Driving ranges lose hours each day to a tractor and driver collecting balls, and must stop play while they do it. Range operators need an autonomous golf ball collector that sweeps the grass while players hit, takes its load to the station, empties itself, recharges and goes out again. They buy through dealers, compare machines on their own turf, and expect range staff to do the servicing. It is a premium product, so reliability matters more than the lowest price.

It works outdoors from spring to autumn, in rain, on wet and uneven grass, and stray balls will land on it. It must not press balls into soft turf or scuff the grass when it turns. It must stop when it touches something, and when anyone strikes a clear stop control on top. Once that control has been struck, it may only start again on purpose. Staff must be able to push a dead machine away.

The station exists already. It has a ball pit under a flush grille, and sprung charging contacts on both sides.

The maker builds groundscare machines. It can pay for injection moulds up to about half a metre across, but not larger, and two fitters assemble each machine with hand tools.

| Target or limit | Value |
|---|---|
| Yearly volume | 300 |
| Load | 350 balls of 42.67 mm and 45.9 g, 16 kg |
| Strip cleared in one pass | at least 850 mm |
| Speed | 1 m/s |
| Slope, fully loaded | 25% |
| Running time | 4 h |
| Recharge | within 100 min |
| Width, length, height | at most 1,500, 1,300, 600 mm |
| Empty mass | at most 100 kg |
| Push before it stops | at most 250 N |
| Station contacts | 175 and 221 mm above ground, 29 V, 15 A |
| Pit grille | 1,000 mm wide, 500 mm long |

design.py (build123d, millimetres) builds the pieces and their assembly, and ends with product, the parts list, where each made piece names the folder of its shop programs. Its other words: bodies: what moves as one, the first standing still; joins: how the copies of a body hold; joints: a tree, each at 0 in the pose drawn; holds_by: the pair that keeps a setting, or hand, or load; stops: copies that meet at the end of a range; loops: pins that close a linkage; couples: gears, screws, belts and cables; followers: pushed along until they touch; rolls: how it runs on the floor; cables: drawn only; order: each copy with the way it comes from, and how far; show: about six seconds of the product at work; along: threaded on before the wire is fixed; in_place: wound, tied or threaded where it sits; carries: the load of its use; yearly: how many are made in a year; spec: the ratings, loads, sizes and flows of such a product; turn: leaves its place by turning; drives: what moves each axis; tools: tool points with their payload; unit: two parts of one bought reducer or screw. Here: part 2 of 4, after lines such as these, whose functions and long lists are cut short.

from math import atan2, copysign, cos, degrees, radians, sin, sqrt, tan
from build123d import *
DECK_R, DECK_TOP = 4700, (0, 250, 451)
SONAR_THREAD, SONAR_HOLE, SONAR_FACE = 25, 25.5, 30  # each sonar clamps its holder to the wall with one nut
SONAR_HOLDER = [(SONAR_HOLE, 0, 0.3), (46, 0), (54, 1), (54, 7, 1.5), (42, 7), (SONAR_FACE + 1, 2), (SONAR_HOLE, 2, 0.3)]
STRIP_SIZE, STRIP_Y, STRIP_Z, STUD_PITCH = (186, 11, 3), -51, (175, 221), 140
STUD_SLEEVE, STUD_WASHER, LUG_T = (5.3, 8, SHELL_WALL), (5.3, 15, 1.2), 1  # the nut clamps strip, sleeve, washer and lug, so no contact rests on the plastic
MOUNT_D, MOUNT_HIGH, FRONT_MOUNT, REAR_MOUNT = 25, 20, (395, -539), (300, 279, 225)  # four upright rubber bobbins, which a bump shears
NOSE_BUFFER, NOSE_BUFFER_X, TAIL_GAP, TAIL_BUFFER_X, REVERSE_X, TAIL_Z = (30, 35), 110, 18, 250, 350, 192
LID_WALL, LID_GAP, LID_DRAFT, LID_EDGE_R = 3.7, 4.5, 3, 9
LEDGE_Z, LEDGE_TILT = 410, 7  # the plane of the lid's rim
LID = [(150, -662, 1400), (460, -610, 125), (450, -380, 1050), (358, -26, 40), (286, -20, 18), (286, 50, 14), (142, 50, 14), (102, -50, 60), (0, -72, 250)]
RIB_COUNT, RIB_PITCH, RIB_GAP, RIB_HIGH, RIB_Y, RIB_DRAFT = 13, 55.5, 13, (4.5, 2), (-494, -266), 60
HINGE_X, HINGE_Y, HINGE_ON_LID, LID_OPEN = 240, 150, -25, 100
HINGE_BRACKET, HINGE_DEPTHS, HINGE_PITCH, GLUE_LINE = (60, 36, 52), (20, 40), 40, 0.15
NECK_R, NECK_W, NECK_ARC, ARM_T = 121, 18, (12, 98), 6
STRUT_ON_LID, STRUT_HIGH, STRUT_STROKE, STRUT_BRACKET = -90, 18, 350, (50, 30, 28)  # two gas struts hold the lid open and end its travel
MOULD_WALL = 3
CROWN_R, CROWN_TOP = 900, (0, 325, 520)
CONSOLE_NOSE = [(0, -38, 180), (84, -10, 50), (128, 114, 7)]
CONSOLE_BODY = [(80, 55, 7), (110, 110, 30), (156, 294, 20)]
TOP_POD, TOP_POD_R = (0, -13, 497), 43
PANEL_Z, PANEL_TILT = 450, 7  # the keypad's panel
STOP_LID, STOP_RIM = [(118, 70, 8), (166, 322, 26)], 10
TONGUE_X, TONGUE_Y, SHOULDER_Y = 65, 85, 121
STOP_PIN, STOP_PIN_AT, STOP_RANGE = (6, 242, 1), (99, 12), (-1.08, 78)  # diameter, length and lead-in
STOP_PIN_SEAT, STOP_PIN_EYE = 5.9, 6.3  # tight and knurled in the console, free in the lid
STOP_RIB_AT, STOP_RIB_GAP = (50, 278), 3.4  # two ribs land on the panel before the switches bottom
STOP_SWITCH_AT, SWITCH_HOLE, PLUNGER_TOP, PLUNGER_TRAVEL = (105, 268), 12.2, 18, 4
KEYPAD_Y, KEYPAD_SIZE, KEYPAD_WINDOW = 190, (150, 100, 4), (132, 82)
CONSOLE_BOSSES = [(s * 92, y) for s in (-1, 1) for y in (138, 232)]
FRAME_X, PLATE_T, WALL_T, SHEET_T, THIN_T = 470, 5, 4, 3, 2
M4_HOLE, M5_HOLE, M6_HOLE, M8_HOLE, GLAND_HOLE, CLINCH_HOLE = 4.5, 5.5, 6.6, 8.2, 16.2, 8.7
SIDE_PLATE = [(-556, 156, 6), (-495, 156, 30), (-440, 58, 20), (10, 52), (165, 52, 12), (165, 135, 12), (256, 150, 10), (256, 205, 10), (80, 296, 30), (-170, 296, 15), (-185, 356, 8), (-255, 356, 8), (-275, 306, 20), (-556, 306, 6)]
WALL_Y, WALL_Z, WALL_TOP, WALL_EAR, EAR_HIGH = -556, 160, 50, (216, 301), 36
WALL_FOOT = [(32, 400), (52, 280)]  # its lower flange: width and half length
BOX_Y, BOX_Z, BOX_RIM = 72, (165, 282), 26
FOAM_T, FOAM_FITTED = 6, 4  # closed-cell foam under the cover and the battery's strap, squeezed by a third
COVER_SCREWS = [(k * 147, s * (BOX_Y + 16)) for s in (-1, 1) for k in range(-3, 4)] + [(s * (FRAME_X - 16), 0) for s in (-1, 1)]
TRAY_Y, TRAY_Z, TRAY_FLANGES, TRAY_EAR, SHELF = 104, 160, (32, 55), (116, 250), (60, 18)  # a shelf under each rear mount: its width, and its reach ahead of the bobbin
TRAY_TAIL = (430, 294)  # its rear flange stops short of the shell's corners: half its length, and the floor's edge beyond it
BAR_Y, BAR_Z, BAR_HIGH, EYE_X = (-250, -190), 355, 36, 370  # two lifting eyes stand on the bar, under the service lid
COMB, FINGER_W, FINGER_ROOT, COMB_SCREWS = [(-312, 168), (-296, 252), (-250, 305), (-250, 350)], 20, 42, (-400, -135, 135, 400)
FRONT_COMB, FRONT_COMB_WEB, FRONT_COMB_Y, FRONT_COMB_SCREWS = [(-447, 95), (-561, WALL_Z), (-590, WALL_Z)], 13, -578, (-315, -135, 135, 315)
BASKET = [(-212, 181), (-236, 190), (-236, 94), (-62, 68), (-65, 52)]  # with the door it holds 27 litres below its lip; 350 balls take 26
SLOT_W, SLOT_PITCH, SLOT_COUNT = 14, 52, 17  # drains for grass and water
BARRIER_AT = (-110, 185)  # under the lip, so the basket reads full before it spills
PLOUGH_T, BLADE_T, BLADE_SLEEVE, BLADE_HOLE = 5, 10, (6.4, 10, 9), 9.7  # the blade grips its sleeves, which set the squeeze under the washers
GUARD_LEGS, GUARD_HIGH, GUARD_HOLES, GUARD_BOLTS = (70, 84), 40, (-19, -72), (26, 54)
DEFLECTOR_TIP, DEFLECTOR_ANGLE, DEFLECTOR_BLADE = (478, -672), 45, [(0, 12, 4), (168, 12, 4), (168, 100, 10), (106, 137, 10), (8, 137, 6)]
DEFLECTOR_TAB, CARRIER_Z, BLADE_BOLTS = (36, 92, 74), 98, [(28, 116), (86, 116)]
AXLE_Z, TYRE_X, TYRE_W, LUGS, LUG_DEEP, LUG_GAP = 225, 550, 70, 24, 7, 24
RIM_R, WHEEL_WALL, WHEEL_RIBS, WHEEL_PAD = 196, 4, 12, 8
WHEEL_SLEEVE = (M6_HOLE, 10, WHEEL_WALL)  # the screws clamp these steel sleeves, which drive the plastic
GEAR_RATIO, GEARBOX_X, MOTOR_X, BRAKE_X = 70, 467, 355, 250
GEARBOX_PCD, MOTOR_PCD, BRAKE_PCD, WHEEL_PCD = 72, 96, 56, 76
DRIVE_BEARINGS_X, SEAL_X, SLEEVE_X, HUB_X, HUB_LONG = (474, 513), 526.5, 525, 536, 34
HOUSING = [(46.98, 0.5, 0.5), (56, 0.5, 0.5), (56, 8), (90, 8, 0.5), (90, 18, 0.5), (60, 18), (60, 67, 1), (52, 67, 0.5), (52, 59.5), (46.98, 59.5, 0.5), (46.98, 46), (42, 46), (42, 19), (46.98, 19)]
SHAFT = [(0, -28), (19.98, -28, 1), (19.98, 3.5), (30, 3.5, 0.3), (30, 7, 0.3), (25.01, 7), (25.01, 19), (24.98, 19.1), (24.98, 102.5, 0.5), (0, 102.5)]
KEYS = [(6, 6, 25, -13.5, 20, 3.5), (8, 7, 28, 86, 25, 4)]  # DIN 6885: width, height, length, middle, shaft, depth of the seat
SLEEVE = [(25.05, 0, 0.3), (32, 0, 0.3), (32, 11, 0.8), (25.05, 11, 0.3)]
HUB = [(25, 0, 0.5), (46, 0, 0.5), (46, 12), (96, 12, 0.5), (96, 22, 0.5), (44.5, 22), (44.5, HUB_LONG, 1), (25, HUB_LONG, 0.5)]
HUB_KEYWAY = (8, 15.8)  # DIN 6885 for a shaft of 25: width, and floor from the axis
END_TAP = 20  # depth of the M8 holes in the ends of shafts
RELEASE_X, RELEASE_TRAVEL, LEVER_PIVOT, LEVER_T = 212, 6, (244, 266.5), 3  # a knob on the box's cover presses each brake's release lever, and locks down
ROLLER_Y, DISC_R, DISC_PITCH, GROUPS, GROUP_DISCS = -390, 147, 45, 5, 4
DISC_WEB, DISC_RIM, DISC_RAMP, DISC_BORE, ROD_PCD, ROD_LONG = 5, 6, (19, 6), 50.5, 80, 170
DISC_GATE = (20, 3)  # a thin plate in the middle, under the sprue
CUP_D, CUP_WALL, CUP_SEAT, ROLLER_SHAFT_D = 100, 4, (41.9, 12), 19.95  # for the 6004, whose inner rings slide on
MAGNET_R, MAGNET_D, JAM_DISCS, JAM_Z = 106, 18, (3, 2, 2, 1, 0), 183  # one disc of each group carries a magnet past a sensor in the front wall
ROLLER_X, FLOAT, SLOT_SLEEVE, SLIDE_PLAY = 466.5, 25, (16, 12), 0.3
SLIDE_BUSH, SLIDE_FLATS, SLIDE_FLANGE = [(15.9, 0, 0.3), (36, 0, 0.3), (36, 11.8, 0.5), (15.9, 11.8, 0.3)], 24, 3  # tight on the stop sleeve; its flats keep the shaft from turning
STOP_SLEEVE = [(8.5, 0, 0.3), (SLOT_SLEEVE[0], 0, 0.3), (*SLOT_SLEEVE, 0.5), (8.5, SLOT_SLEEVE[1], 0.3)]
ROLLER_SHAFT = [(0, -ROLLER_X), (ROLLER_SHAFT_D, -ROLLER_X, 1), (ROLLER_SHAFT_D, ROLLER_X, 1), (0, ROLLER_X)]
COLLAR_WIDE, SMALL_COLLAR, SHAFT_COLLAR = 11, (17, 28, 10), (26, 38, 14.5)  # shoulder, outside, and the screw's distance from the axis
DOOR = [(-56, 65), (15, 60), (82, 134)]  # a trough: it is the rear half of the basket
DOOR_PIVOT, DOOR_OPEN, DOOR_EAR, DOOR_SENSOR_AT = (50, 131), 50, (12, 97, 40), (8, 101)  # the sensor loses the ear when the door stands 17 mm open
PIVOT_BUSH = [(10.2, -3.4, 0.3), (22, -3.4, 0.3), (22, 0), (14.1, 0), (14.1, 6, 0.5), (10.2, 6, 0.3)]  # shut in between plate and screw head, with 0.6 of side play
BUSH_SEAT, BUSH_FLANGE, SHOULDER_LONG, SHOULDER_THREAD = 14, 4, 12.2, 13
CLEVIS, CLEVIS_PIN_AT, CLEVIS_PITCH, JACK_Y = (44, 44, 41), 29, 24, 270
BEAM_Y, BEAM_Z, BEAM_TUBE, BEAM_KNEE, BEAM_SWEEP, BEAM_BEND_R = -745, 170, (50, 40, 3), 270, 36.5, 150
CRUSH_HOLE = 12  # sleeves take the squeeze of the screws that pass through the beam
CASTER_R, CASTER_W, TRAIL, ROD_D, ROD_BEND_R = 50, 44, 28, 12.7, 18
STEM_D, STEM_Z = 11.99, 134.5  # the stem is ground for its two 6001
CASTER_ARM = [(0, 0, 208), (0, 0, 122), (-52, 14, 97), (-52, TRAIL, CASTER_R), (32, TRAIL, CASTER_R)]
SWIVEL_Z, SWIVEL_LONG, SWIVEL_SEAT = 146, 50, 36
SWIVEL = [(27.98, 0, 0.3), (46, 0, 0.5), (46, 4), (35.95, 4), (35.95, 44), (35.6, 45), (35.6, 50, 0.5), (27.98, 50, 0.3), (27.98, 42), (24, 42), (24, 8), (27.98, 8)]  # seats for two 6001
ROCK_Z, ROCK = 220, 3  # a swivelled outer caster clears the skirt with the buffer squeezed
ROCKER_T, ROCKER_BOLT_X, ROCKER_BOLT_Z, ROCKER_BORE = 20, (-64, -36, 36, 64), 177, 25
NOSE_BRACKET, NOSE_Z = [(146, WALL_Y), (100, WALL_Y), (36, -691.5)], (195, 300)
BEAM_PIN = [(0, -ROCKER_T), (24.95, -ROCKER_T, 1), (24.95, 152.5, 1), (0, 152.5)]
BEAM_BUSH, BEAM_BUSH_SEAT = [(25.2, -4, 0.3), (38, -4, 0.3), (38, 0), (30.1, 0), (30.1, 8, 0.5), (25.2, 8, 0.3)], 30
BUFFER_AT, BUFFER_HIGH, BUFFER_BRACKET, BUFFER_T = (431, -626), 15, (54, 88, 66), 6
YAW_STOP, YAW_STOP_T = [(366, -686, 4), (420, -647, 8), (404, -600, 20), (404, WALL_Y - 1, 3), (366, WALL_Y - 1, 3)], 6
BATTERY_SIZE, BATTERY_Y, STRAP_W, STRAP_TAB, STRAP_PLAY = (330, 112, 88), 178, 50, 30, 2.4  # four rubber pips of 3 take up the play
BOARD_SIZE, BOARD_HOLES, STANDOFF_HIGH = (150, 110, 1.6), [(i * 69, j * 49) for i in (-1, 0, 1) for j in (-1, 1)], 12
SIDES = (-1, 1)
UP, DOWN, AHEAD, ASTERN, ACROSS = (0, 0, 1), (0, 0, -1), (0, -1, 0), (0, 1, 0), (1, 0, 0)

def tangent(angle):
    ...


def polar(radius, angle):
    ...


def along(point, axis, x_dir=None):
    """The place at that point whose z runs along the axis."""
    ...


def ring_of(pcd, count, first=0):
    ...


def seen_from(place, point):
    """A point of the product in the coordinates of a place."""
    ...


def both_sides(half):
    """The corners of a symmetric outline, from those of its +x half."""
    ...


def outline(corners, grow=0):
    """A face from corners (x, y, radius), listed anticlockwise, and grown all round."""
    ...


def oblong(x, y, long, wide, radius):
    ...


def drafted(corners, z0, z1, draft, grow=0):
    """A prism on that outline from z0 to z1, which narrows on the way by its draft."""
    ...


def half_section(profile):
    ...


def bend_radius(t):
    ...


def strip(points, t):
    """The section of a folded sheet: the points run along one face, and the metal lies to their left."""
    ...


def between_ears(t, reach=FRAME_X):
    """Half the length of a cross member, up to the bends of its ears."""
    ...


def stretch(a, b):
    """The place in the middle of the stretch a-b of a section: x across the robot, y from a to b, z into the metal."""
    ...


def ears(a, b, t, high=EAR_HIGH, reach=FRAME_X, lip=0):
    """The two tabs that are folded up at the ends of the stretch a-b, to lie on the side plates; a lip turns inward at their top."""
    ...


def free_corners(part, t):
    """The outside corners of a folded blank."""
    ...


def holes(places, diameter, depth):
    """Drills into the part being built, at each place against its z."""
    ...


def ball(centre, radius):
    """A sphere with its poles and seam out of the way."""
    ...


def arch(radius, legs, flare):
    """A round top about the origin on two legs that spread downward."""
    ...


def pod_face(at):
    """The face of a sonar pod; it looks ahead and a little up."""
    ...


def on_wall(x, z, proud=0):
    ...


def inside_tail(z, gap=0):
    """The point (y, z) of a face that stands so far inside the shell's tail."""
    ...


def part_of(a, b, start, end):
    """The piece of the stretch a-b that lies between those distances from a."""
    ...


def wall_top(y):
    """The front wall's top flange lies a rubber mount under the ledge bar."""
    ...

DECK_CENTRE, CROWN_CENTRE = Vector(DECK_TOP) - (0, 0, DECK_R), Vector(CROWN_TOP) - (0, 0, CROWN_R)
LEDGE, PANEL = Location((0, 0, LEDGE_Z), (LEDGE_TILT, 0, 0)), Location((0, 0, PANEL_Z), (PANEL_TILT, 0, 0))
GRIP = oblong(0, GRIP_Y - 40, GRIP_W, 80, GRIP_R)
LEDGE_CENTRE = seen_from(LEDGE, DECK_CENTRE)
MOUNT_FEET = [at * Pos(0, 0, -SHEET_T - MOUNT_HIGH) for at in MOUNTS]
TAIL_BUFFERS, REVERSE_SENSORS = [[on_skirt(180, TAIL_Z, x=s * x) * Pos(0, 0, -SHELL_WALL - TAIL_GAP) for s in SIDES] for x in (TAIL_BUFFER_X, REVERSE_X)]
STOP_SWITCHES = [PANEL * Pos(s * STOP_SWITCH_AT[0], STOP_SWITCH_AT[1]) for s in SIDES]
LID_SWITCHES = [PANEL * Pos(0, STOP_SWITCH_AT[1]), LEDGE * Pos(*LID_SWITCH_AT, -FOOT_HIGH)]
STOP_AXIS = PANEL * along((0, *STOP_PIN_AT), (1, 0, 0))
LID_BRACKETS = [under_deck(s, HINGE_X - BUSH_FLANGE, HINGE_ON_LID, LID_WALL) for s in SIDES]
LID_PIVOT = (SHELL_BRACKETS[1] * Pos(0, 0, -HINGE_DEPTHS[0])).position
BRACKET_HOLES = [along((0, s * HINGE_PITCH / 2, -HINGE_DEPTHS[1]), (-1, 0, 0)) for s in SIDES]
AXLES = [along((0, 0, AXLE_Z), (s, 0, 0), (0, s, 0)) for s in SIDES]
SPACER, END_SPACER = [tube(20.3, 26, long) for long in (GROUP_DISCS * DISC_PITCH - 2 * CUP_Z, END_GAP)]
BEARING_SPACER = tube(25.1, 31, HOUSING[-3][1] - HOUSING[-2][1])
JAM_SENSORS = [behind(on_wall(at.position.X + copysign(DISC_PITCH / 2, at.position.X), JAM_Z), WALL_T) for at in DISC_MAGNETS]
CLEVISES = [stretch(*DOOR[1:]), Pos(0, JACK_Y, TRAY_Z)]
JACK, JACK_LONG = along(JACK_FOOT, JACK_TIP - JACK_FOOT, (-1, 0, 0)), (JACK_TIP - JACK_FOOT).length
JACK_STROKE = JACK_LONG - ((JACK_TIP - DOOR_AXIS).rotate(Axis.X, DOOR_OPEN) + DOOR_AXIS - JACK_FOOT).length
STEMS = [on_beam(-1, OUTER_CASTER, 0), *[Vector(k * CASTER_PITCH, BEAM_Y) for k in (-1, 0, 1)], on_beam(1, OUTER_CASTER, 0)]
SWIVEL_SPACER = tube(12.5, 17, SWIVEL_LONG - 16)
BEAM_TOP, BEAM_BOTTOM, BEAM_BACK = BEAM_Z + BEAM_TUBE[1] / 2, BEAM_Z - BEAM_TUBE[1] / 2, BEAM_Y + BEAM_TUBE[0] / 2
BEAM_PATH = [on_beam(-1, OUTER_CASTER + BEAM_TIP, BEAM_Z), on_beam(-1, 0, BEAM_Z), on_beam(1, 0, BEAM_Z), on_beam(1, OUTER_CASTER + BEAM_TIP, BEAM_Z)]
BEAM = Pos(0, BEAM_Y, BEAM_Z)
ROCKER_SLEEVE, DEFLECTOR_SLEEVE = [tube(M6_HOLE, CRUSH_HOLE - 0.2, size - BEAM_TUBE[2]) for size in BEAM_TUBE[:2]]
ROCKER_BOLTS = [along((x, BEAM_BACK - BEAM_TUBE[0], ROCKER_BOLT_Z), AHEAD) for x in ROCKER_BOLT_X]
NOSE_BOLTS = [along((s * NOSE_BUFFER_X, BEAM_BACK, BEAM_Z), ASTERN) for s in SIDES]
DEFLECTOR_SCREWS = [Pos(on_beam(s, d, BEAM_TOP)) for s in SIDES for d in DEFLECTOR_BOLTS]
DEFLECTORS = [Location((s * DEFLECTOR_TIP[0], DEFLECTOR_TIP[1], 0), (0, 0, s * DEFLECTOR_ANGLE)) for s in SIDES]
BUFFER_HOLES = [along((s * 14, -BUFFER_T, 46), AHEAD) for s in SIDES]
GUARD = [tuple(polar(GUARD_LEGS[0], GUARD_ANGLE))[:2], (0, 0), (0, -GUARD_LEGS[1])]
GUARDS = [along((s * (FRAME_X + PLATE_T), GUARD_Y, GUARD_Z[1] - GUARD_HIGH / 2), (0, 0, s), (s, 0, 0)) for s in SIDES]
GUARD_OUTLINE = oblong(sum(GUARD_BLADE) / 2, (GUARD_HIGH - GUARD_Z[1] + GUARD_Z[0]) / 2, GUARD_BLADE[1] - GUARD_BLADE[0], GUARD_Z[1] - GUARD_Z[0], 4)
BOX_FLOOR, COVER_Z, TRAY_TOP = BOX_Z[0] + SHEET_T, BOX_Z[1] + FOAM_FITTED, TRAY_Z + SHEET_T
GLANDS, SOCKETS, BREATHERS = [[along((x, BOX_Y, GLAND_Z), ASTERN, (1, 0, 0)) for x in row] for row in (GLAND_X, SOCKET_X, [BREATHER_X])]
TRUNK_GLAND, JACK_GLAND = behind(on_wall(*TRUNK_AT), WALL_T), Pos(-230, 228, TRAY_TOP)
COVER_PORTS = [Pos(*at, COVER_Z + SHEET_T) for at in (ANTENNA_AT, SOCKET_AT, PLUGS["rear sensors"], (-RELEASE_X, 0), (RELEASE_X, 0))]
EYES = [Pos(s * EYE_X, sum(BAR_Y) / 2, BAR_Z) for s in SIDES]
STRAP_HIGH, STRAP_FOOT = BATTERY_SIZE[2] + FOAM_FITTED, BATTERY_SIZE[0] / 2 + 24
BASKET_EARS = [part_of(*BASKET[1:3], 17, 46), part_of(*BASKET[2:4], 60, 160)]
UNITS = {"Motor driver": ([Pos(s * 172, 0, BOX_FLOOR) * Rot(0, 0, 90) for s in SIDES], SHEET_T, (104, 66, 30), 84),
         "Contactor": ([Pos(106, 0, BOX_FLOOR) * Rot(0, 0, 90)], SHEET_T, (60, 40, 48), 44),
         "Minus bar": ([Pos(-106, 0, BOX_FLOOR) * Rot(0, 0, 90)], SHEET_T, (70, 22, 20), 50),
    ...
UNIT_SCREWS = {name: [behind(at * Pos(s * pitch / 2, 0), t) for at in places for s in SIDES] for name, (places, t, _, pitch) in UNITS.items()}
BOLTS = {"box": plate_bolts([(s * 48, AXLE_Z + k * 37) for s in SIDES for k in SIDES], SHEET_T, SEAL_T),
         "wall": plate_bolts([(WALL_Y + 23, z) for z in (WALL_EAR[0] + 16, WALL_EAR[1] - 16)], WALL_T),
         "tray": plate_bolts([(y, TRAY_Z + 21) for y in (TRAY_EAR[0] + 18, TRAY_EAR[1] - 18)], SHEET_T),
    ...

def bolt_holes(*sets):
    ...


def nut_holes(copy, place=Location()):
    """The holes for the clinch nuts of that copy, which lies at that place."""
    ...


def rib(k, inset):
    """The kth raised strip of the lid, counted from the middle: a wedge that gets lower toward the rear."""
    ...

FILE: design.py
def lid_form(inset, foot):
    """The service lid as one solid, standing on its rim."""
    with BuildPart() as part:
        corners = both_sides([(x, y / cos(radians(LEDGE_TILT)), r) for x, y, r in LID])
        add(drafted(corners, foot, 55, LID_DRAFT, -foot * tangent(LID_DRAFT) - inset))
        add(ball(LEDGE_CENTRE, DECK_R - inset), mode=Mode.INTERSECT)
        fillet(part.faces().filter_by(GeomType.SPHERE).edges(), LID_EDGE_R - inset)
        add([LEDGE.inverse() * rib(k - RIB_COUNT // 2, inset) for k in range(RIB_COUNT)])
    return part.part


def make_service_lid():
    with BuildPart() as part:
        add(lid_form(0, 0))
        add(lid_form(LID_WALL, -10), mode=Mode.SUBTRACT)
        extrude(Pos(0, 0, -1) * outline(GRIP), 50, dir=UP, mode=Mode.SUBTRACT)
    return part.part


def top_pod(inset):
    """The raised sonar's hood: an arch with a round back."""
    with BuildPart() as part:
        section = arch(TOP_POD_R - inset, 68 + inset, 7)
        extrude(Pos(0, 0, -inset) * section, 38 - inset, dir=DOWN)
        revolve(Pos(0, 0, -38) * section.split(Plane.YZ), Axis((0, 0, -38), (0, 1, 0)), 180)
        fillet([e for e in part.faces().sort_by(Axis.Z)[-1].edges() if e.center().Y > -67], 10 - inset)
    return part.part


def console_form(inset):
    """The console as one solid that reaches into the deck; with an inset, the room inside it."""
    foot = 425 - inset
    with BuildPart() as part:
        with BuildPart():
            add(drafted(both_sides(CONSOLE_NOSE), foot, 510, 1.5, 1 - inset))
            add(ball(CROWN_CENTRE, CROWN_R - inset), mode=Mode.INTERSECT)
            fillet(faces().filter_by(GeomType.SPHERE).edges(), 4 - inset)
            add(drafted(both_sides([(TONGUE_X + 2, TONGUE_Y - 11, 5), (TONGUE_X + 2, 200, 5)]), 520, 410, 1, inset), mode=Mode.SUBTRACT)
        with BuildPart():
            add(drafted(both_sides(CONSOLE_BODY), foot, 500, 2, 1 - inset))
            split(bisect_by=Plane(PANEL).offset(-inset), keep=Keep.BOTTOM)
        add(pod_face(TOP_POD) * top_pod(inset))
    return part.part


def console_room():
    """What the mould's core fills: the inside, less four bosses with their pilot holes."""
    with BuildPart() as part:
        add(console_form(MOULD_WALL))
        for x, y in CONSOLE_BOSSES:
            top = PANEL_Z + y * tangent(PANEL_TILT) - MOULD_WALL
            add(Solid.make_cone(4.8, 4.3, top - 440 + 2, Plane((x, y, top + 2), z_dir=DOWN)), mode=Mode.SUBTRACT)
            add(Solid.make_cone(1.75, 1.55, top - 438, Plane((x, y, 438))))
    return part.part


def keypad_window():
    return drafted(oblong(0, (PANEL * Pos(0, KEYPAD_Y)).position.Y, *KEYPAD_WINDOW, 5), 456, 495, -2)


def console_moulding():
    with BuildPart() as part:
        add(console_form(0))
        add([console_room(), keypad_window()], mode=Mode.SUBTRACT)
        add(ball(DECK_CENTRE, DECK_R), mode=Mode.SUBTRACT)
    return part.part


def make_console():
    with BuildPart() as part:
        add(console_moulding())
        holes([pod_face(TOP_POD)], SONAR_HOLE, 5)
        holes(STOP_SWITCHES + LID_SWITCHES[:1], SWITCH_HOLE, 5)
        holes([STOP_AXIS * Pos(0, 0, 130)], STOP_PIN_SEAT, 260)
    return part.part


def stop_lid_form(inset):
    """The stop lid's crown and skirt as one solid; with an inset, the room inside it."""
    with BuildPart() as part:
        add(drafted(both_sides(STOP_LID), -STOP_RIM - inset, 60, 4, -inset * 0.93))
        add(ball(seen_from(PANEL, CROWN_CENTRE), CROWN_R - inset), mode=Mode.INTERSECT)
        fillet(part.faces().filter_by(GeomType.SPHERE).edges(), 6 - inset)
    return part.part


def stop_lid_room():
    """The inside, less two hinge lugs, two ribs that press the switches, and two that end the stroke."""
    with BuildPart() as part:
        add(stop_lid_form(MOULD_WALL))
        for s in SIDES:
            add(drafted(oblong(s * (TONGUE_X - 3.2), STOP_PIN_AT[0], 4.5, 16, 0.8), STOP_PIN_AT[1] - 8, 35, -0.8), mode=Mode.SUBTRACT)
            add(drafted(oblong(s * STOP_SWITCH_AT[0], STOP_SWITCH_AT[1], 20, 2, 0.6), PLUNGER_TOP, 40, -1), mode=Mode.SUBTRACT)
            add(drafted(oblong(s * STOP_RIB_AT[0], STOP_RIB_AT[1], 60, 2, 0.6), STOP_RIB_GAP, 42, -0.7), mode=Mode.SUBTRACT)
    return part.part


def stop_lid_trim():
    """Its front edge, with a tongue between the console's shoulders."""
    return drafted(both_sides([(TONGUE_X + 0.6, TONGUE_Y - 0.6, 4), (TONGUE_X + 0.6, SHOULDER_Y - 0.6, 2), (200, SHOULDER_Y - 0.6), (200, 400)]), -20, 60, 0.7)


def stop_lid_moulding():
    with BuildPart() as part:
        add(stop_lid_form(0))
        add(stop_lid_trim(), mode=Mode.INTERSECT)
        add(stop_lid_room(), mode=Mode.SUBTRACT)
    return part.part


def make_stop_lid():
    with BuildPart() as part:
        add(stop_lid_moulding())
        holes([along((TONGUE_X + 2, *STOP_PIN_AT), (1, 0, 0))], STOP_PIN_EYE, 2 * TONGUE_X + 4)
    return part.part


def make_stop_pin():
    with BuildPart() as part:
        Cylinder(STOP_PIN[0] / 2, STOP_PIN[1])
        chamfer(part.edges().sort_by(Axis.Z)[0], STOP_PIN[2])
    return part.part


def turned(profile):
    with BuildPart() as part:
        revolve(half_section(profile), Axis.Z)
    return part.part


def make_sonar_holder():
    return turned(SONAR_HOLDER)


def make_charge_strip():
    with BuildPart() as part:
        with BuildSketch():
            SlotOverall(*STRIP_SIZE[:2])
            with GridLocations(STUD_PITCH, 0, 2, 1):
                Circle(2.5, mode=Mode.SUBTRACT)
        extrude(amount=STRIP_SIZE[2])
    return part.part


def make_hinge_bracket():
    long, foot, deep = HINGE_BRACKET
    with BuildPart() as part:
        slope = (HINGE_X + foot / 2) / DECK_R  # its foot follows the deck's crown
        extrude(Plane.XZ * strip([(foot, -foot * slope), (0, 0), (0, -deep)], SHEET_T), long / 2, both=True)
        fillet(free_corners(part.part, SHEET_T), 5)
        holes(BRACKET_HOLES, CLINCH_HOLE, 5)
        holes([along((0, 0, -HINGE_DEPTHS[0]), (-1, 0, 0))], M8_HOLE, 5)
    return part.part


def make_hinge_arm():
    """A swan neck: it carries the lid clear over the raised sonar."""
    eyes = [Vector(tuple((LID_BRACKETS[1] * hole).position - LID_PIVOT)[1:]) for hole in BRACKET_HOLES]
    start, middle, end = [polar(NECK_R, 180 + a) for a in (NECK_ARC[0], sum(NECK_ARC) / 2, NECK_ARC[1])]
    with BuildPart() as part:
        with BuildSketch():
            Circle(14)
            SlotCenterPoint(end / 2, end, NECK_W)
            SlotArc(Edge.make_three_point_arc(start, middle, end), NECK_W)
            SlotCenterPoint((start + eyes[0]) / 2, start, NECK_W + 6)
            Circle(BUSH_SEAT / 2, mode=Mode.SUBTRACT)
            with Locations(*eyes):
                Circle(M6_HOLE / 2, mode=Mode.SUBTRACT)
        extrude(amount=ARM_T / 2, both=True)
    return part.part


# ======== Frame
def make_side_plate():
    with BuildPart() as part:
        with BuildSketch():
            add(outline(SIDE_PLATE))
            for names, bore in ((("box", "wall", "tray", "basket", "bar"), M6_HOLE), (("guard",), CLINCH_HOLE)):
                with Locations(*[tuple(at.position)[1:] for name in names for at, _ in BOLTS[name] if at.position.X > 0]):
                    Circle(bore / 2, mode=Mode.SUBTRACT)
            with Locations(DOOR_PIVOT):
                Circle(M8_HOLE / 2, mode=Mode.SUBTRACT)
            with Locations(BARRIER_AT, DOOR_SENSOR_AT):
                Circle(SWITCH_HOLE / 2, mode=Mode.SUBTRACT)
            with Locations((0, AXLE_Z)):
                Circle(HOUSING[1][0] / 2 + 0.15, mode=Mode.SUBTRACT)
                with PolarLocations(GEARBOX_PCD / 2, 4, 45):
                    Circle(M6_HOLE / 2, mode=Mode.SUBTRACT)
            with Locations((ROLLER_Y, DISC_R)):  # the slot that guides the roller and ends its float
                RectangleRounded(SLIDE_FLATS + SLIDE_PLAY, SLIDE_BUSH[1][0] + 2 * FLOAT, 4, mode=Mode.SUBTRACT)
        extrude(amount=PLATE_T / 2, both=True)
    return part.part


def make_front_wall():
    with BuildPart() as part:
        root = (WALL_Y, WALL_Z + WALL_T + bend_radius(WALL_T))
        extrude(Plane.YZ * strip([wall_top(WALL_Y + WALL_TOP), wall_top(WALL_Y), root], WALL_T), between_ears(WALL_T), both=True)
        for wide, reach in WALL_FOOT:  # the lower flange steps back from the caster beam
            extrude(Plane.YZ * strip([(WALL_Y, root[1] + 2), (WALL_Y, WALL_Z + WALL_T), (WALL_Y - wide, WALL_Z + WALL_T)], WALL_T), reach, both=True)
        add(ears((WALL_Y, WALL_EAR[1]), (WALL_Y, WALL_EAR[0]), WALL_T))
        fillet(free_corners(part.part, WALL_T), 5)
        nut_holes("Front wall-1")
        holes(MOUNT_FEET[:2], M6_HOLE, 6)
        holes([on_wall(0, ROCK_Z)], BEAM_BUSH_SEAT, 6)
        holes([TRUNK_GLAND], GLAND_HOLE, 6)
        holes(JAM_SENSORS, SWITCH_HOLE, 6)
        holes(UNIT_SCREWS["Front sensor box"], M4_HOLE, 6)
    return part.part


def make_drive_box():
    (low, high), flat = BOX_Z, BOX_Y - SHEET_T - bend_radius(SHEET_T)
    with BuildPart() as part:
        rim = [(BOX_Y, high - SHEET_T), (BOX_Y + BOX_RIM, high - SHEET_T)]
        extrude(Plane.YZ * strip([(-y, z) for y, z in rim[::-1]] + [(-BOX_Y, low), (BOX_Y, low)] + rim, SHEET_T), FRAME_X - 0.3, both=True)
        # Its long walls run on past the floor to the side plates
        with Locations(*[(s * (between_ears(SHEET_T) + 10), 0, low) for s in SIDES]):
            Box(20, 3 * BOX_Y, 22, mode=Mode.SUBTRACT)
        add(ears((-flat + 1, low), (flat - 1, low), SHEET_T, high - low, lip=BOX_RIM))
        nut_holes("Drive box-1")
        ends = [axle * Pos(0, 0, FRAME_X) for axle in AXLES]
        holes(ends, HOUSING[1][0] + 0.3, 4)
        holes([end * at for end in ends for at in ring_of(GEARBOX_PCD, 4, 45)], M6_HOLE, 4)
        holes([Pos(x, y, high) for x, y in COVER_SCREWS], 6.4, 4)
        holes([Pos(x, y, BOX_FLOOR) for x, y in BOARD_HOLES], 4.2, 4)
        holes([at for name in ("Motor driver", "Contactor", "Minus bar", "Computer") for at in UNIT_SCREWS[name]], M4_HOLE, 4)
        holes(GLANDS + SOCKETS + BREATHERS, GLAND_HOLE, 4)
    return part.part


def make_box_cover():
    with BuildPart() as part:
        with BuildSketch():
            RectangleRounded(2 * FRAME_X - 1, 2 * (BOX_Y + BOX_RIM), 5)
            with Locations(*COVER_SCREWS):
                Circle(M5_HOLE / 2, mode=Mode.SUBTRACT)
            for places, bore in ((COVER_PORTS, GLAND_HOLE), (UNIT_SCREWS["Rear sensor box"], M4_HOLE)):
                with Locations(*[tuple(at.position)[:2] for at in places]):
                    Circle(bore / 2, mode=Mode.SUBTRACT)
        extrude(amount=SHEET_T)
    return part.part


def make_box_gasket():
    with BuildPart() as part:
        with BuildSketch():
            RectangleRounded(2 * FRAME_X, 2 * (BOX_Y + BOX_RIM), 5)
            RectangleRounded(2 * (FRAME_X - BOX_RIM), 2 * BOX_Y, 8, mode=Mode.SUBTRACT)
            with Locations(*COVER_SCREWS):
                Circle(M8_HOLE / 2, mode=Mode.SUBTRACT)  # for the spacers that set the squeeze
        extrude(amount=FOAM_T)
    return part.part


def make_battery_tray():
    top, shelf = TRAY_Z + TRAY_FLANGES[1], REAR_MOUNT[2]
    with BuildPart() as part:
        section = [(TRAY_Y, TRAY_Z + TRAY_FLANGES[0]), (TRAY_Y, TRAY_Z), (TRAY_TAIL[1], TRAY_Z)]
        extrude(Plane.YZ * strip(section, SHEET_T), between_ears(SHEET_T), both=True)
        flange = [(TRAY_TAIL[1] - 2, TRAY_Z), inside_tail(TRAY_Z, TAIL_GAP), inside_tail(top, TAIL_GAP)]
        extrude(Plane.YZ * strip(flange, SHEET_T), TRAY_TAIL[0], both=True)
        for s in SIDES:
            fold = [inside_tail(top - 2, TAIL_GAP), inside_tail(shelf, TAIL_GAP), (REAR_MOUNT[1] - SHELF[1], shelf)]
            extrude(Plane.YZ.offset(s * REAR_MOUNT[0]) * strip(fold, SHEET_T), SHELF[0] / 2, both=True)
        add(ears((TRAY_EAR[0], TRAY_Z), (TRAY_EAR[1], TRAY_Z), SHEET_T))
        fillet(free_corners(part.part, SHEET_T), 5)
        bolt_holes("jack")
        nut_holes("Battery tray-1")
        holes(MOUNT_FEET[2:] + TAIL_BUFFERS, M6_HOLE, 5)
        holes(REVERSE_SENSORS, SWITCH_HOLE, 5)
        holes(UNIT_SCREWS["Fuse holder"] + UNIT_SCREWS["Main switch"], M4_HOLE, 4)
        holes(UNITS["Main switch"][0], 34, 4)  # its knob, and the fuse's cap, are reached from below
        holes(UNITS["Fuse holder"][0], 22, 4)
        holes([JACK_GLAND], GLAND_HOLE, 4)
    return part.part


def make_battery_strap():
    """A hoop over the battery's length, with a tab down each of its sides."""
    x, y = [size / 2 + STRAP_PLAY for size in BATTERY_SIZE[:2]]
    with BuildPart() as part:
        extrude(Plane.XZ * strip([(-STRAP_FOOT - 12, 0), (-x, 0), (-x, STRAP_HIGH), (x, STRAP_HIGH), (x, 0), (STRAP_FOOT + 12, 0)], SHEET_T), STRAP_W / 2, both=True)
        extrude(Plane.YZ * strip([(-y, STRAP_HIGH - STRAP_TAB), (-y, STRAP_HIGH), (y, STRAP_HIGH), (y, STRAP_HIGH - STRAP_TAB)], SHEET_T), STRAP_W / 2, both=True)
        fillet(free_corners(part.part, SHEET_T), 5)
        holes([Pos(s * STRAP_FOOT, 0, SHEET_T) for s in SIDES], M6_HOLE, 4)
    return part.part


def make_battery_pad():
    with BuildPart() as part:
        with BuildSketch():
            RectangleRounded(BATTERY_SIZE[0] - 30, STRAP_W, 3)
        extrude(amount=FOAM_T)
    return part.part


def make_comb_bar():
    (front, back), inner = BAR_Y, SHEET_T + bend_radius(SHEET_T) + 1
    with BuildPart() as part:
        extrude(Plane.YZ * strip([(back, BAR_Z - BAR_HIGH), (back, BAR_Z), (front, BAR_Z), (front, BAR_Z - BAR_HIGH)], SHEET_T), between_ears(SHEET_T), both=True)
        add(ears((back - inner, BAR_Z), (front + inner, BAR_Z), SHEET_T, BAR_HIGH))
        fillet(free_corners(part.part, SHEET_T), 4)
        nut_holes("Comb bar-1")
        holes(EYES, M8_HOLE, 4)
    return part.part


def make_comb():
    """Nineteen fingers reach between the discs and turn the rising balls back into the basket."""
    count, gap = GROUPS * GROUP_DISCS - 1, DISC_PITCH - FINGER_W
    fingers, slope = stretch(*COMB[:2]), stretch(*COMB[1:3])
    finger_long, slope_long = [(Vector(b) - Vector(a)).length for a, b in (COMB[:2], COMB[1:3])]
    with BuildPart() as part:
        extrude(Plane.YZ * strip(COMB, THIN_T), ((count - 1) * DISC_PITCH + FINGER_W) / 2, both=True)
        with BuildSketch(Plane(fingers)):
            with GridLocations(DISC_PITCH, 0, count - 1, 1):
                Rectangle(gap, finger_long + 8)
        extrude(amount=6, both=True, mode=Mode.SUBTRACT)
        with BuildSketch(Plane(slope * Pos(0, -slope_long / 2))):
            with GridLocations(DISC_PITCH, 0, count - 1, 1):
                SlotOverall(2 * FINGER_ROOT, gap, rotation=90)
        extrude(amount=6, both=True, mode=Mode.SUBTRACT)
        fillet([e for e in free_corners(part.part, THIN_T) if e.center().Z < COMB[1][1]], 8)
        with BuildSketch(*[Plane(at.position, x_dir=UP, z_dir=AHEAD) for at, _ in BOLTS["comb"]]):
            SlotOverall(M6_HOLE + 4, M6_HOLE, rotation=90)  # to centre the fingers
        extrude(amount=4, both=True, mode=Mode.SUBTRACT)
    return part.part


def make_front_comb():
    """When the discs turn backward, these fingers push the rising balls out again, onto the grass ahead."""
    count, gap, finger_long = GROUPS * GROUP_DISCS - 1, DISC_PITCH - FINGER_W, (Vector(FRONT_COMB[1]) - Vector(FRONT_COMB[0])).length
    with BuildPart() as part:
        extrude(Plane.YZ * strip(FRONT_COMB, SHEET_T), ((count - 1) * DISC_PITCH + FINGER_W) / 2, both=True)
        with BuildSketch(Plane(stretch(*FRONT_COMB[:2]) * Pos(0, -finger_long / 2))):
            with GridLocations(DISC_PITCH, 0, count - 1, 1):
                SlotOverall(2 * (finger_long - FRONT_COMB_WEB), gap, rotation=90)
        extrude(amount=6, both=True, mode=Mode.SUBTRACT)
        fillet(free_corners(part.part, SHEET_T), 6)
        with BuildSketch(*[Plane(at.position) for at, _ in BOLTS["front comb"]]):
            SlotOverall(M6_HOLE + 4, M6_HOLE)  # to centre the fingers
        extrude(amount=4, both=True, mode=Mode.SUBTRACT)
    return part.part


def make_basket():
    with BuildPart() as part:
        extrude(Plane.YZ * strip(BASKET, SHEET_T), between_ears(SHEET_T), both=True)
        add([ear for a, b in BASKET_EARS for ear in ears(a, b, SHEET_T)])
        fillet(free_corners(part.part, SHEET_T), 4)
        nut_holes("Basket-1")
        for k, long in ((1, 24), (2, 120)):
            with BuildSketch(Plane(stretch(*BASKET[k:k + 2]))):
                with GridLocations(SLOT_PITCH, 0, SLOT_COUNT, 1):
                    SlotOverall(long, SLOT_W, rotation=90)
            extrude(amount=SHEET_T + 1, both=True, mode=Mode.SUBTRACT)
    return part.part


def make_door():
    reach = FRAME_X - BUSH_FLANGE
    with BuildPart() as part:
        extrude(Plane.YZ * strip(DOOR, SHEET_T), between_ears(SHEET_T, reach), both=True)
        add(ears(*part_of(*DOOR[1:], *DOOR_EAR[:2]), SHEET_T, DOOR_EAR[2], reach))
        fillet(free_corners(part.part, SHEET_T), 2.5)
        holes([along((s * reach, *DOOR_PIVOT), (s, 0, 0)) for s in SIDES], BUSH_SEAT, 4)
        bolt_holes("lever")
        with BuildSketch(Plane(stretch(*DOOR[:2]))):
            with GridLocations(SLOT_PITCH, 0, SLOT_COUNT, 1):
                SlotOverall(40, SLOT_W, rotation=90)
        extrude(amount=SHEET_T + 1, both=True, mode=Mode.SUBTRACT)
    return part.part


def make_clevis():
    wide, long, deep = CLEVIS
    with BuildPart() as part:
        extrude(Plane.XZ * strip([(wide / 2, -deep), (wide / 2, 0), (-wide / 2, 0), (-wide / 2, -deep)], SHEET_T), long / 2, both=True)
        fillet(free_corners(part.part, SHEET_T), 12)
        nut_holes("Clevis-2", CLEVISES[1])
        holes([along((wide / 2, 0, -CLEVIS_PIN_AT), (1, 0, 0))], M8_HOLE, wide + 1)
    return part.part


def make_pivot_bush():
    return turned(PIVOT_BUSH)


def make_wheel_guard():
    """The carrier of a guard blade, level with the side plate's lower edge; turned over, it serves the other side."""
    with BuildPart() as part:
        extrude(strip(GUARD, PLOUGH_T), GUARD_HIGH / 2, both=True)
        fillet(free_corners(part.part, PLOUGH_T), 4)
        holes([along((PLOUGH_T, y, 0), (1, 0, 0)) for y in GUARD_HOLES], M6_HOLE, 6)
        nut_holes("Wheel guard-2", GUARDS[1])
    return part.part


def blade(corners, bolts):
    with BuildPart() as part:
        with BuildSketch():
            add(outline(corners))
            with Locations(*bolts):
                Circle(BLADE_HOLE / 2, mode=Mode.SUBTRACT)
        extrude(amount=BLADE_T / 2, both=True)
    return part.part


def make_guard_blade():
    """It turns balls out of the drive wheel's track."""
    return blade(GUARD_OUTLINE, [(x, 0) for x in GUARD_BOLTS])


def make_deflector_blade():
    """It funnels the balls that pass inside the outer caster into the roller."""
    return blade(DEFLECTOR_BLADE, BLADE_BOLTS)

def deflector(side):
    """The carrier of a deflector blade; its tab lies under the beam."""
    first, last, reach = DEFLECTOR_TAB
    root = BEAM_BOTTOM - PLOUGH_T - bend_radius(PLOUGH_T)
    with BuildPart() as part:
        start, end = BLADE_BOLTS[0][0] - 16, BLADE_BOLTS[1][0] + 16
        extrude(Plane.YZ * outline([(start, CARRIER_Z, 6), (end, CARRIER_Z, 6), (end, root - 4, 6), (start, root - 4, 6)]), PLOUGH_T, dir=(1, 0, 0))
        tab = strip([(PLOUGH_T, root - 6), (PLOUGH_T, BEAM_BOTTOM), (-reach, BEAM_BOTTOM)], PLOUGH_T)
        extrude(Plane.XZ.offset(-first) * tab, last - first, dir=ASTERN)
        holes([DEFLECTORS[1].inverse() * at * Pos(0, 0, -BEAM_TUBE[1]) for at in DEFLECTOR_SCREWS[2:]], M6_HOLE, 6)
        nut_holes("Left deflector-1", DEFLECTORS[1])
        if side < 0:
            mirror(about=Plane.YZ, mode=Mode.REPLACE)
    return part.part


def make_left_deflector():
    return deflector(1)


def make_right_deflector():
    return deflector(-1)


# ======== Drive
def make_bearing_housing():
    with BuildPart() as part:
        revolve(half_section(HOUSING), Axis.Z)
        holes([Pos(0, 0, HOUSING[4][1]) * at for at in ring_of(GEARBOX_PCD, 4, 45)], M6_HOLE, 11)
    return part.part


def key_places():
    """The floor of each keyseat in the drive shaft."""
    return [along((shaft / 2 - deep, 0, z), ACROSS, UP) for _, _, _, z, shaft, deep in KEYS]


def make_drive_shaft():
    with BuildPart() as part:
        revolve(half_section(SHAFT), Axis.Z)
        for (wide, high, long, *_), at in zip(KEYS, key_places()):
            with BuildSketch(Plane(at)):
                SlotOverall(long, wide)
            extrude(amount=high, mode=Mode.SUBTRACT)
        holes([Pos(0, 0, SHAFT[-1][1])], 8, END_TAP)
    return part.part


def make_seal_sleeve():
    return turned(SLEEVE)


def make_bearing_spacer():
    return turned(BEARING_SPACER)


def make_wheel_hub():
    with BuildPart() as part:
        revolve(half_section(HUB), Axis.Z)
        Box(*HUB_KEYWAY[::-1], HUB_LONG, align=(Align.MIN, Align.CENTER, Align.MIN), mode=Mode.SUBTRACT)
        holes([Pos(0, 0, HUB[4][1]) * at for at in ring_of(WHEEL_PCD, 6)], 6, 11)
    return part.part


def rim_radius(z):
    return RIM_R + (TYRE_W / 2 - z) * tangent(1)


def wheel_line():
    """The outer face of the wheel's dish, from its bore to its lip."""
    face, lip = TYRE_W / 2 - 2, -TYRE_W / 2
    return [(22.5, WHEEL_PAD + WHEEL_WALL), (56, WHEEL_PAD + WHEEL_WALL), (96, face), (rim_radius(face), face), (rim_radius(lip), lip), (RIM_R + 9, lip)]


def make_wheel_centre():
    with BuildPart() as part:
        bore, pad, web, corner, root, lip = wheel_line()
        w = WHEEL_WALL
        inside = [(bore[0] - 0.1, bore[1] - w), (pad[0] + 1, pad[1] - w, 12), (web[0] + 1, web[1] - w, 8), (corner[0] - w, corner[1] - w, 2), (root[0] - w, root[1] - w), (lip[0] + 0.1, lip[1] - w)]
        revolve(Plane.XZ * outline(inside + [lip, root, (*corner, 6), (*web, 12), (*pad, 8), bore]), Axis.Z)
        with BuildPart() as ribs:
            web_rib = drafted(oblong(130, 0, 140, 2.2, 0), WHEEL_PAD + 1, web[1], -0.7)
            with PolarLocations(0, WHEEL_RIBS, 15):
                add(web_rib)
            revolve(Plane.XZ * outline([(pad[0], WHEEL_PAD), (corner[0] - 2, WHEEL_PAD), (corner[0] - 2, web[1] - 2.5), (web[0], web[1] - 2.5), (pad[0], pad[1] - 2)]), Axis.Z, mode=Mode.INTERSECT)
        holes([Pos(0, 0, pad[1]) * at for at in ring_of(WHEEL_PCD, 6)], WHEEL_SLEEVE[1], w + 1)
    return part.part


def make_tyre():
    half = TYRE_W / 2
    with BuildPart() as part:
        edge = AXLE_Z - half * tangent(1.5)
        revolve(Plane.XZ * outline([(rim_radius(-half), -half), (edge, -half, 5), (AXLE_Z, 0), (edge, half, 5), (rim_radius(half), half)]), Axis.Z)
        for s in SIDES:  # two rows of lugs, half a pitch apart
            groove = drafted(oblong(AXLE_Z + 10 - LUG_DEEP, 0, 20, LUG_GAP, 2), 0, s * (half + 1), -2)
            with PolarLocations(0, LUGS, s * 90 / LUGS):
                add(groove, mode=Mode.SUBTRACT)
    return part.part


# ======== Roller
def disc_moulding():
    """A springy disc whose rim rises gently, so that the comb can push a ball over it; three posts set the pitch, and the rods pass a turned-round disc by the holes between them."""
    web, rim, post = DISC_WEB / 2, DISC_RIM / 2, DISC_PITCH - DISC_WEB / 2
    with BuildPart() as part:
        half = [(DISC_R, rim, rim - 0.01), (DISC_R - DISC_RAMP[1], rim), (DISC_R - DISC_RAMP[0], web), (DISC_GATE[0] / 2 + web, web), (DISC_GATE[0] / 2, DISC_GATE[1] / 2), (0, DISC_GATE[1] / 2)]
        revolve(Plane.XZ * outline([(p[0], -p[1], *p[2:]) for p in half[::-1]] + half), Axis.Z)
        for at in ring_of(ROD_PCD, 3):
            add(at * Solid.make_cone(7, 6.3, post))
            add(at * Pos(0, 0, -web) * Solid.make_cone(3.7, 3.25, DISC_PITCH), mode=Mode.SUBTRACT)
        holes([Pos(0, 0, web) * at for at in ring_of(ROD_PCD, 3, 60)], M6_HOLE, DISC_WEB + 1)
    return part.part


def make_disc():
    """It is filled from its middle, so that it shrinks evenly and stays flat; the bore takes the gate away."""
    with BuildPart() as part:
        add(disc_moulding())
        holes([Pos(0, 0, DISC_WEB / 2)], DISC_BORE, DISC_WEB + 1)
        holes([Pos(MAGNET_R, 0, DISC_WEB / 2)], MAGNET_D, DISC_WEB + 1)
    return part.part


def make_bearing_cup(stock=0):
    """The end of a group of discs: a flange, and a seat for a 6004 bearing. As moulded, the seat has stock and draft."""
    w, r, deep = CUP_WALL, CUP_SEAT[0] / 2, CUP_SEAT[1]
    with BuildPart() as part:
        section = [(17, -deep - w), (24.8, -deep - w, 2), (25, -w), (CUP_D / 2 - 0.1, -w), (CUP_D / 2, 0), (r + 0.5 - stock, 0), (r - stock, -0.5), (r - 2 * stock, -deep), (17.1, -deep)]
        revolve(Plane.XZ * outline(section), Axis.Z)
        holes(ring_of(ROD_PCD, 3), M6_HOLE, w + 1)
    return part.part


def make_roller_spacer():
    return turned(SPACER)


def make_end_spacer():
    return turned(END_SPACER)


def make_stop_sleeve():
    return turned(STOP_SLEEVE)


def make_roller_shaft():
    with BuildPart() as part:
        revolve(half_section(ROLLER_SHAFT), Axis.Z)
        holes([along((0, 0, s * ROLLER_X), (0, 0, s)) for s in SIDES], 8, END_TAP)
    return part.part


def make_slide_bush():
    with BuildPart() as part:
        revolve(half_section(SLIDE_BUSH), Axis.Z)
        with Locations(*[(s * SLIDE_FLATS, 0, SLIDE_FLANGE) for s in SIDES]):
            Box(SLIDE_FLATS, 2 * SLIDE_FLATS, SLOT_SLEEVE[1], align=(Align.CENTER, Align.CENTER, Align.MIN), mode=Mode.SUBTRACT)
    return part.part


# ======== Casters
def make_caster_beam():
    wide, high, wall = BEAM_TUBE
    points = [p - BEAM.position for p in BEAM_PATH]
    with BuildPart() as part:
        with BuildLine() as path:
            FilletPolyline(*points, radius=BEAM_BEND_R)
        with BuildSketch(Plane(points[0], x_dir=UP, z_dir=points[1] - points[0])):
            Rectangle(high, wide)
            Rectangle(high - 2 * wall, wide - 2 * wall, mode=Mode.SUBTRACT)
        sweep(path=path.wire())
        holes([BEAM.inverse() * Pos(at + (0, 0, BEAM_TOP)) for at in STEMS], SWIVEL_SEAT, high + 1)
        holes([BEAM.inverse() * at for at in DEFLECTOR_SCREWS], M6_HOLE, high + 1)
        holes([BEAM.inverse() * at for at in ROCKER_BOLTS + NOSE_BOLTS], M6_HOLE, wide + 1)
        holes([BEAM.inverse() * at for at in ROCKER_BOLTS + NOSE_BOLTS + DEFLECTOR_SCREWS], CRUSH_HOLE, wall + 1)
    return part.part


def make_rocker_sleeve():
    return turned(ROCKER_SLEEVE)


def make_deflector_sleeve():
    return turned(DEFLECTOR_SLEEVE)


def make_swivel_housing():
    return turned(SWIVEL)


def make_swivel_spacer():
    return turned(SWIVEL_SPACER)


def make_caster_arm():
    with BuildPart() as part:
        with BuildLine() as path:
            FilletPolyline(*CASTER_ARM, radius=ROD_BEND_R)
        with BuildSketch(Plane(CASTER_ARM[0])):
            Circle(ROD_D / 2)
        sweep(path=path.wire())
        with BuildSketch(Plane.XY.offset(STEM_Z)):
            Circle(ROD_D)
            Circle(STEM_D / 2, mode=Mode.SUBTRACT)
        extrude(amount=CASTER_ARM[0][2] - STEM_Z, mode=Mode.SUBTRACT)
    return part.part


def make_rocker_plate():
    drop = ROCK_Z - BEAM_BOTTOM
    with BuildPart() as part:
        with BuildSketch():
            add(outline(both_sides([(78, -drop, 5), (78, 42 - drop, 10), (24, 28, 16)])))
            Circle(ROCKER_BORE / 2, mode=Mode.SUBTRACT)
            with Locations(*[(x, ROCKER_BOLT_Z - ROCK_Z) for x in ROCKER_BOLT_X]):
                Circle(M6_HOLE / 2, mode=Mode.SUBTRACT)
        extrude(amount=ROCKER_T)
    return part.part


def make_yaw_stop():
    with BuildPart() as part:
        with BuildSketch():
            add(outline(YAW_STOP))
            with Locations(*[tuple(at.position)[:2] for at in DEFLECTOR_SCREWS[2:]]):
                Circle(M6_HOLE / 2, mode=Mode.SUBTRACT)
        extrude(amount=YAW_STOP_T / 2, both=True)
    return part.part


def make_beam_pin():
    with BuildPart() as part:
        revolve(half_section(BEAM_PIN), Axis.Z)
        holes([Pos(0, 0, BEAM_PIN[-1][1]), along((0, 0, BEAM_PIN[0][1]), DOWN)], 8, END_TAP)
    return part.part


def make_beam_bush():
    return turned(BEAM_BUSH)


def make_nose_bracket():
    with BuildPart() as part:
        extrude(Pos(0, 0, NOSE_Z[0]) * strip(both_sides(NOSE_BRACKET), WALL_T), NOSE_Z[1] - NOSE_Z[0], dir=UP)
        fillet(free_corners(part.part, WALL_T), 6)
        bolt_holes("nose")
        holes([along((0, NOSE_BRACKET[-1][1], ROCK_Z), ASTERN)], BEAM_BUSH_SEAT, 5)
    return part.part


def make_buffer_bracket():
    wide, long, high = BUFFER_BRACKET
    with BuildPart() as part:
        extrude(Plane.YZ * strip([(-long, 0), (0, 0), (0, high)], BUFFER_T), wide / 2, both=True)
        fillet(free_corners(part.part, BUFFER_T), 8)
        holes(BUFFER_HOLES + [Pos(0, BUFFER_AT[1] - WALL_Y, BUFFER_T)], M6_HOLE, 7)
    return part.part


def make_main_board():
    with BuildPart() as part:
        with BuildSketch():
            RectangleRounded(*BOARD_SIZE[:2], 3)
            with Locations(*BOARD_HOLES):
                Circle(1.6, mode=Mode.SUBTRACT)
        extrude(amount=BOARD_SIZE[2])
    return part.part


# ======== Bought parts, modelled simply
BUTTON_HEADS = {4: (7.6, 2.2, 2.5), 5: (9.5, 2.75, 3), 6: (10.5, 3.3, 4)}  # diameter, height, key
CAP_HEADS = {4: (7, 4, 3), 5: (8.5, 5, 4), 6: (10, 6, 5), 8: (13, 8, 6)}
LOCK_NUTS = {5: (8, 4.7, 6.2), 6: (10, 5.2, 7)}  # across flats, hexagon, overall
BEARINGS = {6001: (12, 17.1, 28, 8), 6004: (20, 27, 42, 12), 6005: (25, 32, 47, 12)}  # bore, inner ring, outside, width
GEARBOX_LONG, MOTOR_LONG = GEARBOX_X - MOTOR_X, MOTOR_X - BRAKE_X
STRUT_GUIDE = STRUT_STROKE + 55


def hexagon(flats, z):
    return Pos(0, 0, z) * outline([tuple(polar(flats / sqrt(3), 60 * k))[:2] for k in range(6)])


def rod(d, z0, z1):
    return Solid.make_cylinder(d / 2, z1 - z0, Plane.XY.offset(z0))


def block(long, wide, z0, z1, radius=0, x=0, y=0):
    return Solid.extrude(Pos(0, 0, z0) * outline(oblong(x, y, long, wide, radius)), (0, 0, z1 - z0))


def flatted(d, z0, z1, grow=0):
    """A shaft's end with a flat."""
    return rod(d + 2 * grow, z0, z1) & block(2 * d, d + 2, z0, z1, y=grow - 2)


def solid(adds, cuts=()):
    with BuildPart() as part:
        add(list(adds))
        if cuts:
            add(list(cuts), mode=Mode.SUBTRACT)
    return part.part


def ring(bore, outside, wide):
    return solid([rod(outside, 0, wide)], [rod(bore, 0, wide)])


def screw(d, long, head, high, key, top):
    with BuildPart() as part:
        revolve(half_section([(0, -long), (d, -long, d / 10), (d, 0), (head, 0), *top, (0, high)]), Axis.Z)
        extrude(hexagon(key, high), 0.55 * high, dir=DOWN, mode=Mode.SUBTRACT)
    return part.part


def button_screw(d, long):
    head, high, key = BUTTON_HEADS[d]
    return screw(d, long, head, high, key, [(head, 0.15 * high), (0.85 * head, 0.55 * high), (0.5 * head, high)])


def cap_screw(d, long):
    head, high, key = CAP_HEADS[d]
    return screw(d, long, head, high, key, [(head, high, d / 12)])


def pan_screw(d, long, head, high):
    return screw(d, long, head, high, d / 2, [(head, 0.45 * high), (0.6 * head, high)])


def nut(d, flats, high, overall=0):
    with BuildPart() as part:
        extrude(hexagon(flats, 0), high, dir=UP)
        if overall:
            add(rod(0.92 * flats, high, overall))
        add(rod(d, 0, high + overall), mode=Mode.SUBTRACT)
    return part.part


def lock_nut(d):
    return nut(d, *LOCK_NUTS[d])


def inner_ring(number):
    bore, middle, _, wide = BEARINGS[number]
    return ring(bore, middle, wide)


def outer_ring(number):
    _, middle, outside, wide = BEARINGS[number]
    return ring(middle + 0.6, outside, wide)


def parallel_key(wide, high, long, *_):
    return block(long, wide, 0, high, wide / 2)


def make_shoulder_screw():
    return screw(8, SHOULDER_THREAD, 9.97, SHOULDER_LONG + 7, 5, [(9.97, SHOULDER_LONG), (16, SHOULDER_LONG), (16, SHOULDER_LONG + 7, 0.6)])


def make_e_clip():
    return solid([rod(12, 0, 0.7)], [rod(6, 0, 0.7), block(8, 5.2, 0, 0.7, x=4)])


def make_gland():
    return solid([rod(16, -8, 0), nut(10, 19, 3.5), rod(15.2, 3.5, 5.5), turned([(0, 5.5), (21.2, 5.5), (21.2, 25, 3), (0, 25)])], [rod(10, -8, 25)])


def collar_screw(size):
    return along((size[2], -3, 6), AHEAD)


def make_collar(bore, size=SMALL_COLLAR):
    shoulder, outside, x = size
    return solid([rod(shoulder, 0, 1), rod(outside, 1, COLLAR_WIDE)],
                 [rod(bore, 0, COLLAR_WIDE), block(12, 1, 0, COLLAR_WIDE, x=x), *[collar_screw(size) * rod(*hole) for hole in ((7.4, 0, 16), (4.3, -3, 0), (4, -18, 0))]])


def make_lifting_eye():
    return solid([rod(20, 0, 6), rod(8, -13, 0), Solid.make_torus(14, 4, Plane((0, 0, 18), z_dir=ACROSS))])


def make_lug():
    return solid([rod(10, 0, LUG_T), block(16, 6, 0, LUG_T, x=8), along((14, 0, 4), ACROSS) * rod(7.5, 0, 10)], [rod(STUD_WASHER[0], 0, LUG_T)])


def sensor(head, long=18):
    """A barrel with an M12 thread behind its head."""
    return solid([rod(16, 0, head), rod(12, -long, 0)])


def make_disc_magnet():
    """A lip on each face keeps it in the disc's web."""
    return solid([rod(MAGNET_D, -DISC_WEB / 2, DISC_WEB / 2), *[rod(MAGNET_D + 0.8, *sorted((s * DISC_WEB / 2, s * DISC_RIM / 2))) for s in SIDES]])


def make_mount():
    return solid([rod(MOUNT_D, 0, MOUNT_HIGH), rod(6, -14, 0)], [rod(6, MOUNT_HIGH - 10, MOUNT_HIGH)])


def make_buffer():
    return solid([rod(MOUNT_D, 0, BUFFER_HIGH), rod(6, -14, 0)])


def make_nose_buffer():
    return solid([rod(NOSE_BUFFER[0], 0, NOSE_BUFFER[1])], [rod(6, 0, 12)])


def make_gearbox_case():
    back = -GEARBOX_LONG
    return solid([rod(46.95, 0, 4), rod(88, -14, 0), rod(80, back, -14), block(82, 82, back, back + 12, 6)],
                 [rod(35.1, -38, 4), rod(58, -60.1, -37.9), rod(12.1, -80, -60), rod(26.1, back, -79.9), rod(50, back, back + 2.4),
                  *[at * rod(6, -14, 0) for at in ring_of(GEARBOX_PCD, 4, 45)], *[at * rod(5, back, back + 12) for at in ring_of(MOTOR_PCD, 4, 45)]])


def make_gearbox_output():
    return solid([rod(35, -38, 3), rod(56, -60, -38)], [rod(20, -30, 3), block(12.8, KEYS[0][0], -30, 3, x=6.4), rod(12.2, -60, -45)])


def make_gearbox_sun():
    return solid([rod(12, -80, -46), rod(26, 2.5 - GEARBOX_LONG, -80)], [flatted(14, -GEARBOX_LONG, -84, 0.01)])


def make_motor_stator():
    back = -MOTOR_LONG
    return solid([rod(49.95, 0, 2), block(82, 82, -8, 0, 6), rod(76, back, -8), block(30, 16, back, back + 24, 2, y=40)],
                 [rod(14.05, -20, 2), rod(45, -85.1, -19.9), rod(8.05, back, -85), *[at * rod(M5_HOLE, -8, 0) for at in ring_of(MOTOR_PCD, 4, 45)], *[at * rod(4, back, back + 8) for at in ring_of(BRAKE_PCD, 3, 90)]])


def make_motor_rotor():
    return solid([flatted(14, 2.2, 26), rod(14, -20, 2.2), rod(44, -85, -20), rod(8, -MOTOR_LONG, -85), flatted(8, -MOTOR_LONG - 22, -MOTOR_LONG)])


def lever_pin():
    return along((0, LEVER_PIVOT[1] - AXLE_Z, LEVER_PIVOT[0] - BRAKE_X), ACROSS)


def make_brake():
    cheeks = [block(2.8, 15, -11, -1, x=s * 5.6, y=39) for s in SIDES]
    return solid([rod(68, -30, 0), *cheeks, lever_pin() * rod(4, -7, 7)], [rod(10, -25, 0), rod(44, -17.1, -10.9), *[at * rod(M4_HOLE, -30, 0) for at in ring_of(BRAKE_PCD, 3, 90)]])


def make_brake_lever():
    arm = block(8, LEVER_T, RELEASE_X - BRAKE_X - 6, LEVER_PIVOT[0] - BRAKE_X, y=LEVER_PIVOT[1] - AXLE_Z)
    return solid([arm, lever_pin() * rod(8, -4, 4)], [lever_pin() * rod(4.1, -4, 4)])


def make_release_bush():
    return solid([rod(24, 0, 10), rod(16, -14, 0)], [rod(6.1, -14, 10), rod(10, -3 - RELEASE_TRAVEL, 0)])


def make_release_knob():
    tip = LEVER_PIVOT[1] + LEVER_T / 2 - COVER_Z - SHEET_T
    return solid([rod(6, tip, 18), rod(9.8, -3, 0), turned([(0, 18), (28, 18, 2), (28, 30, 4), (0, 30)])])


def make_brake_disc():
    return solid([rod(43, -17, -11)], [flatted(8, -17, -11, 0.01)])


def jack_eye(z):
    """An eye that fills the clevis, with its bore."""
    across, half = along((0, 0, z), (1, 0, 0)), CLEVIS[0] / 2 - SHEET_T - 0.3
    return across * rod(20, -half, half), across * rod(8.1, -half, half)


def make_jack_body():
    eye, bore = jack_eye(0)
    return solid([eye, rod(18, 0, 28), block(82, 42, 28, 58, 18, x=21), rod(34, 58, 140), Pos(42, 0) * rod(38, 58, 130)],
                 [bore, rod(24.1, 100 - JACK_STROKE, 110), rod(20.1, 100, 140)])


def make_jack_rod():
    eye, bore = jack_eye(JACK_LONG)
    return solid([eye, rod(20, 110, JACK_LONG - 14), rod(16, JACK_LONG - 14, JACK_LONG), rod(24, 100, 110)], [bore])


def strut_eye(z):
    across = along((0, 0, z), ACROSS)
    return across * rod(20, -5.5, 5.5), across * rod(10.1, -5.5, 5.5)


def make_gas_strut():
    """Its piston lands on the rod's guide when the lid is open."""
    (eye, bore), guide = strut_eye(0), STRUT_GUIDE
    return solid([eye, rod(10, 0, 28), rod(18, 28, guide + 15)], [bore, rod(15.1, guide - STRUT_STROKE - 10, guide), rod(8.1, guide, guide + 15)])
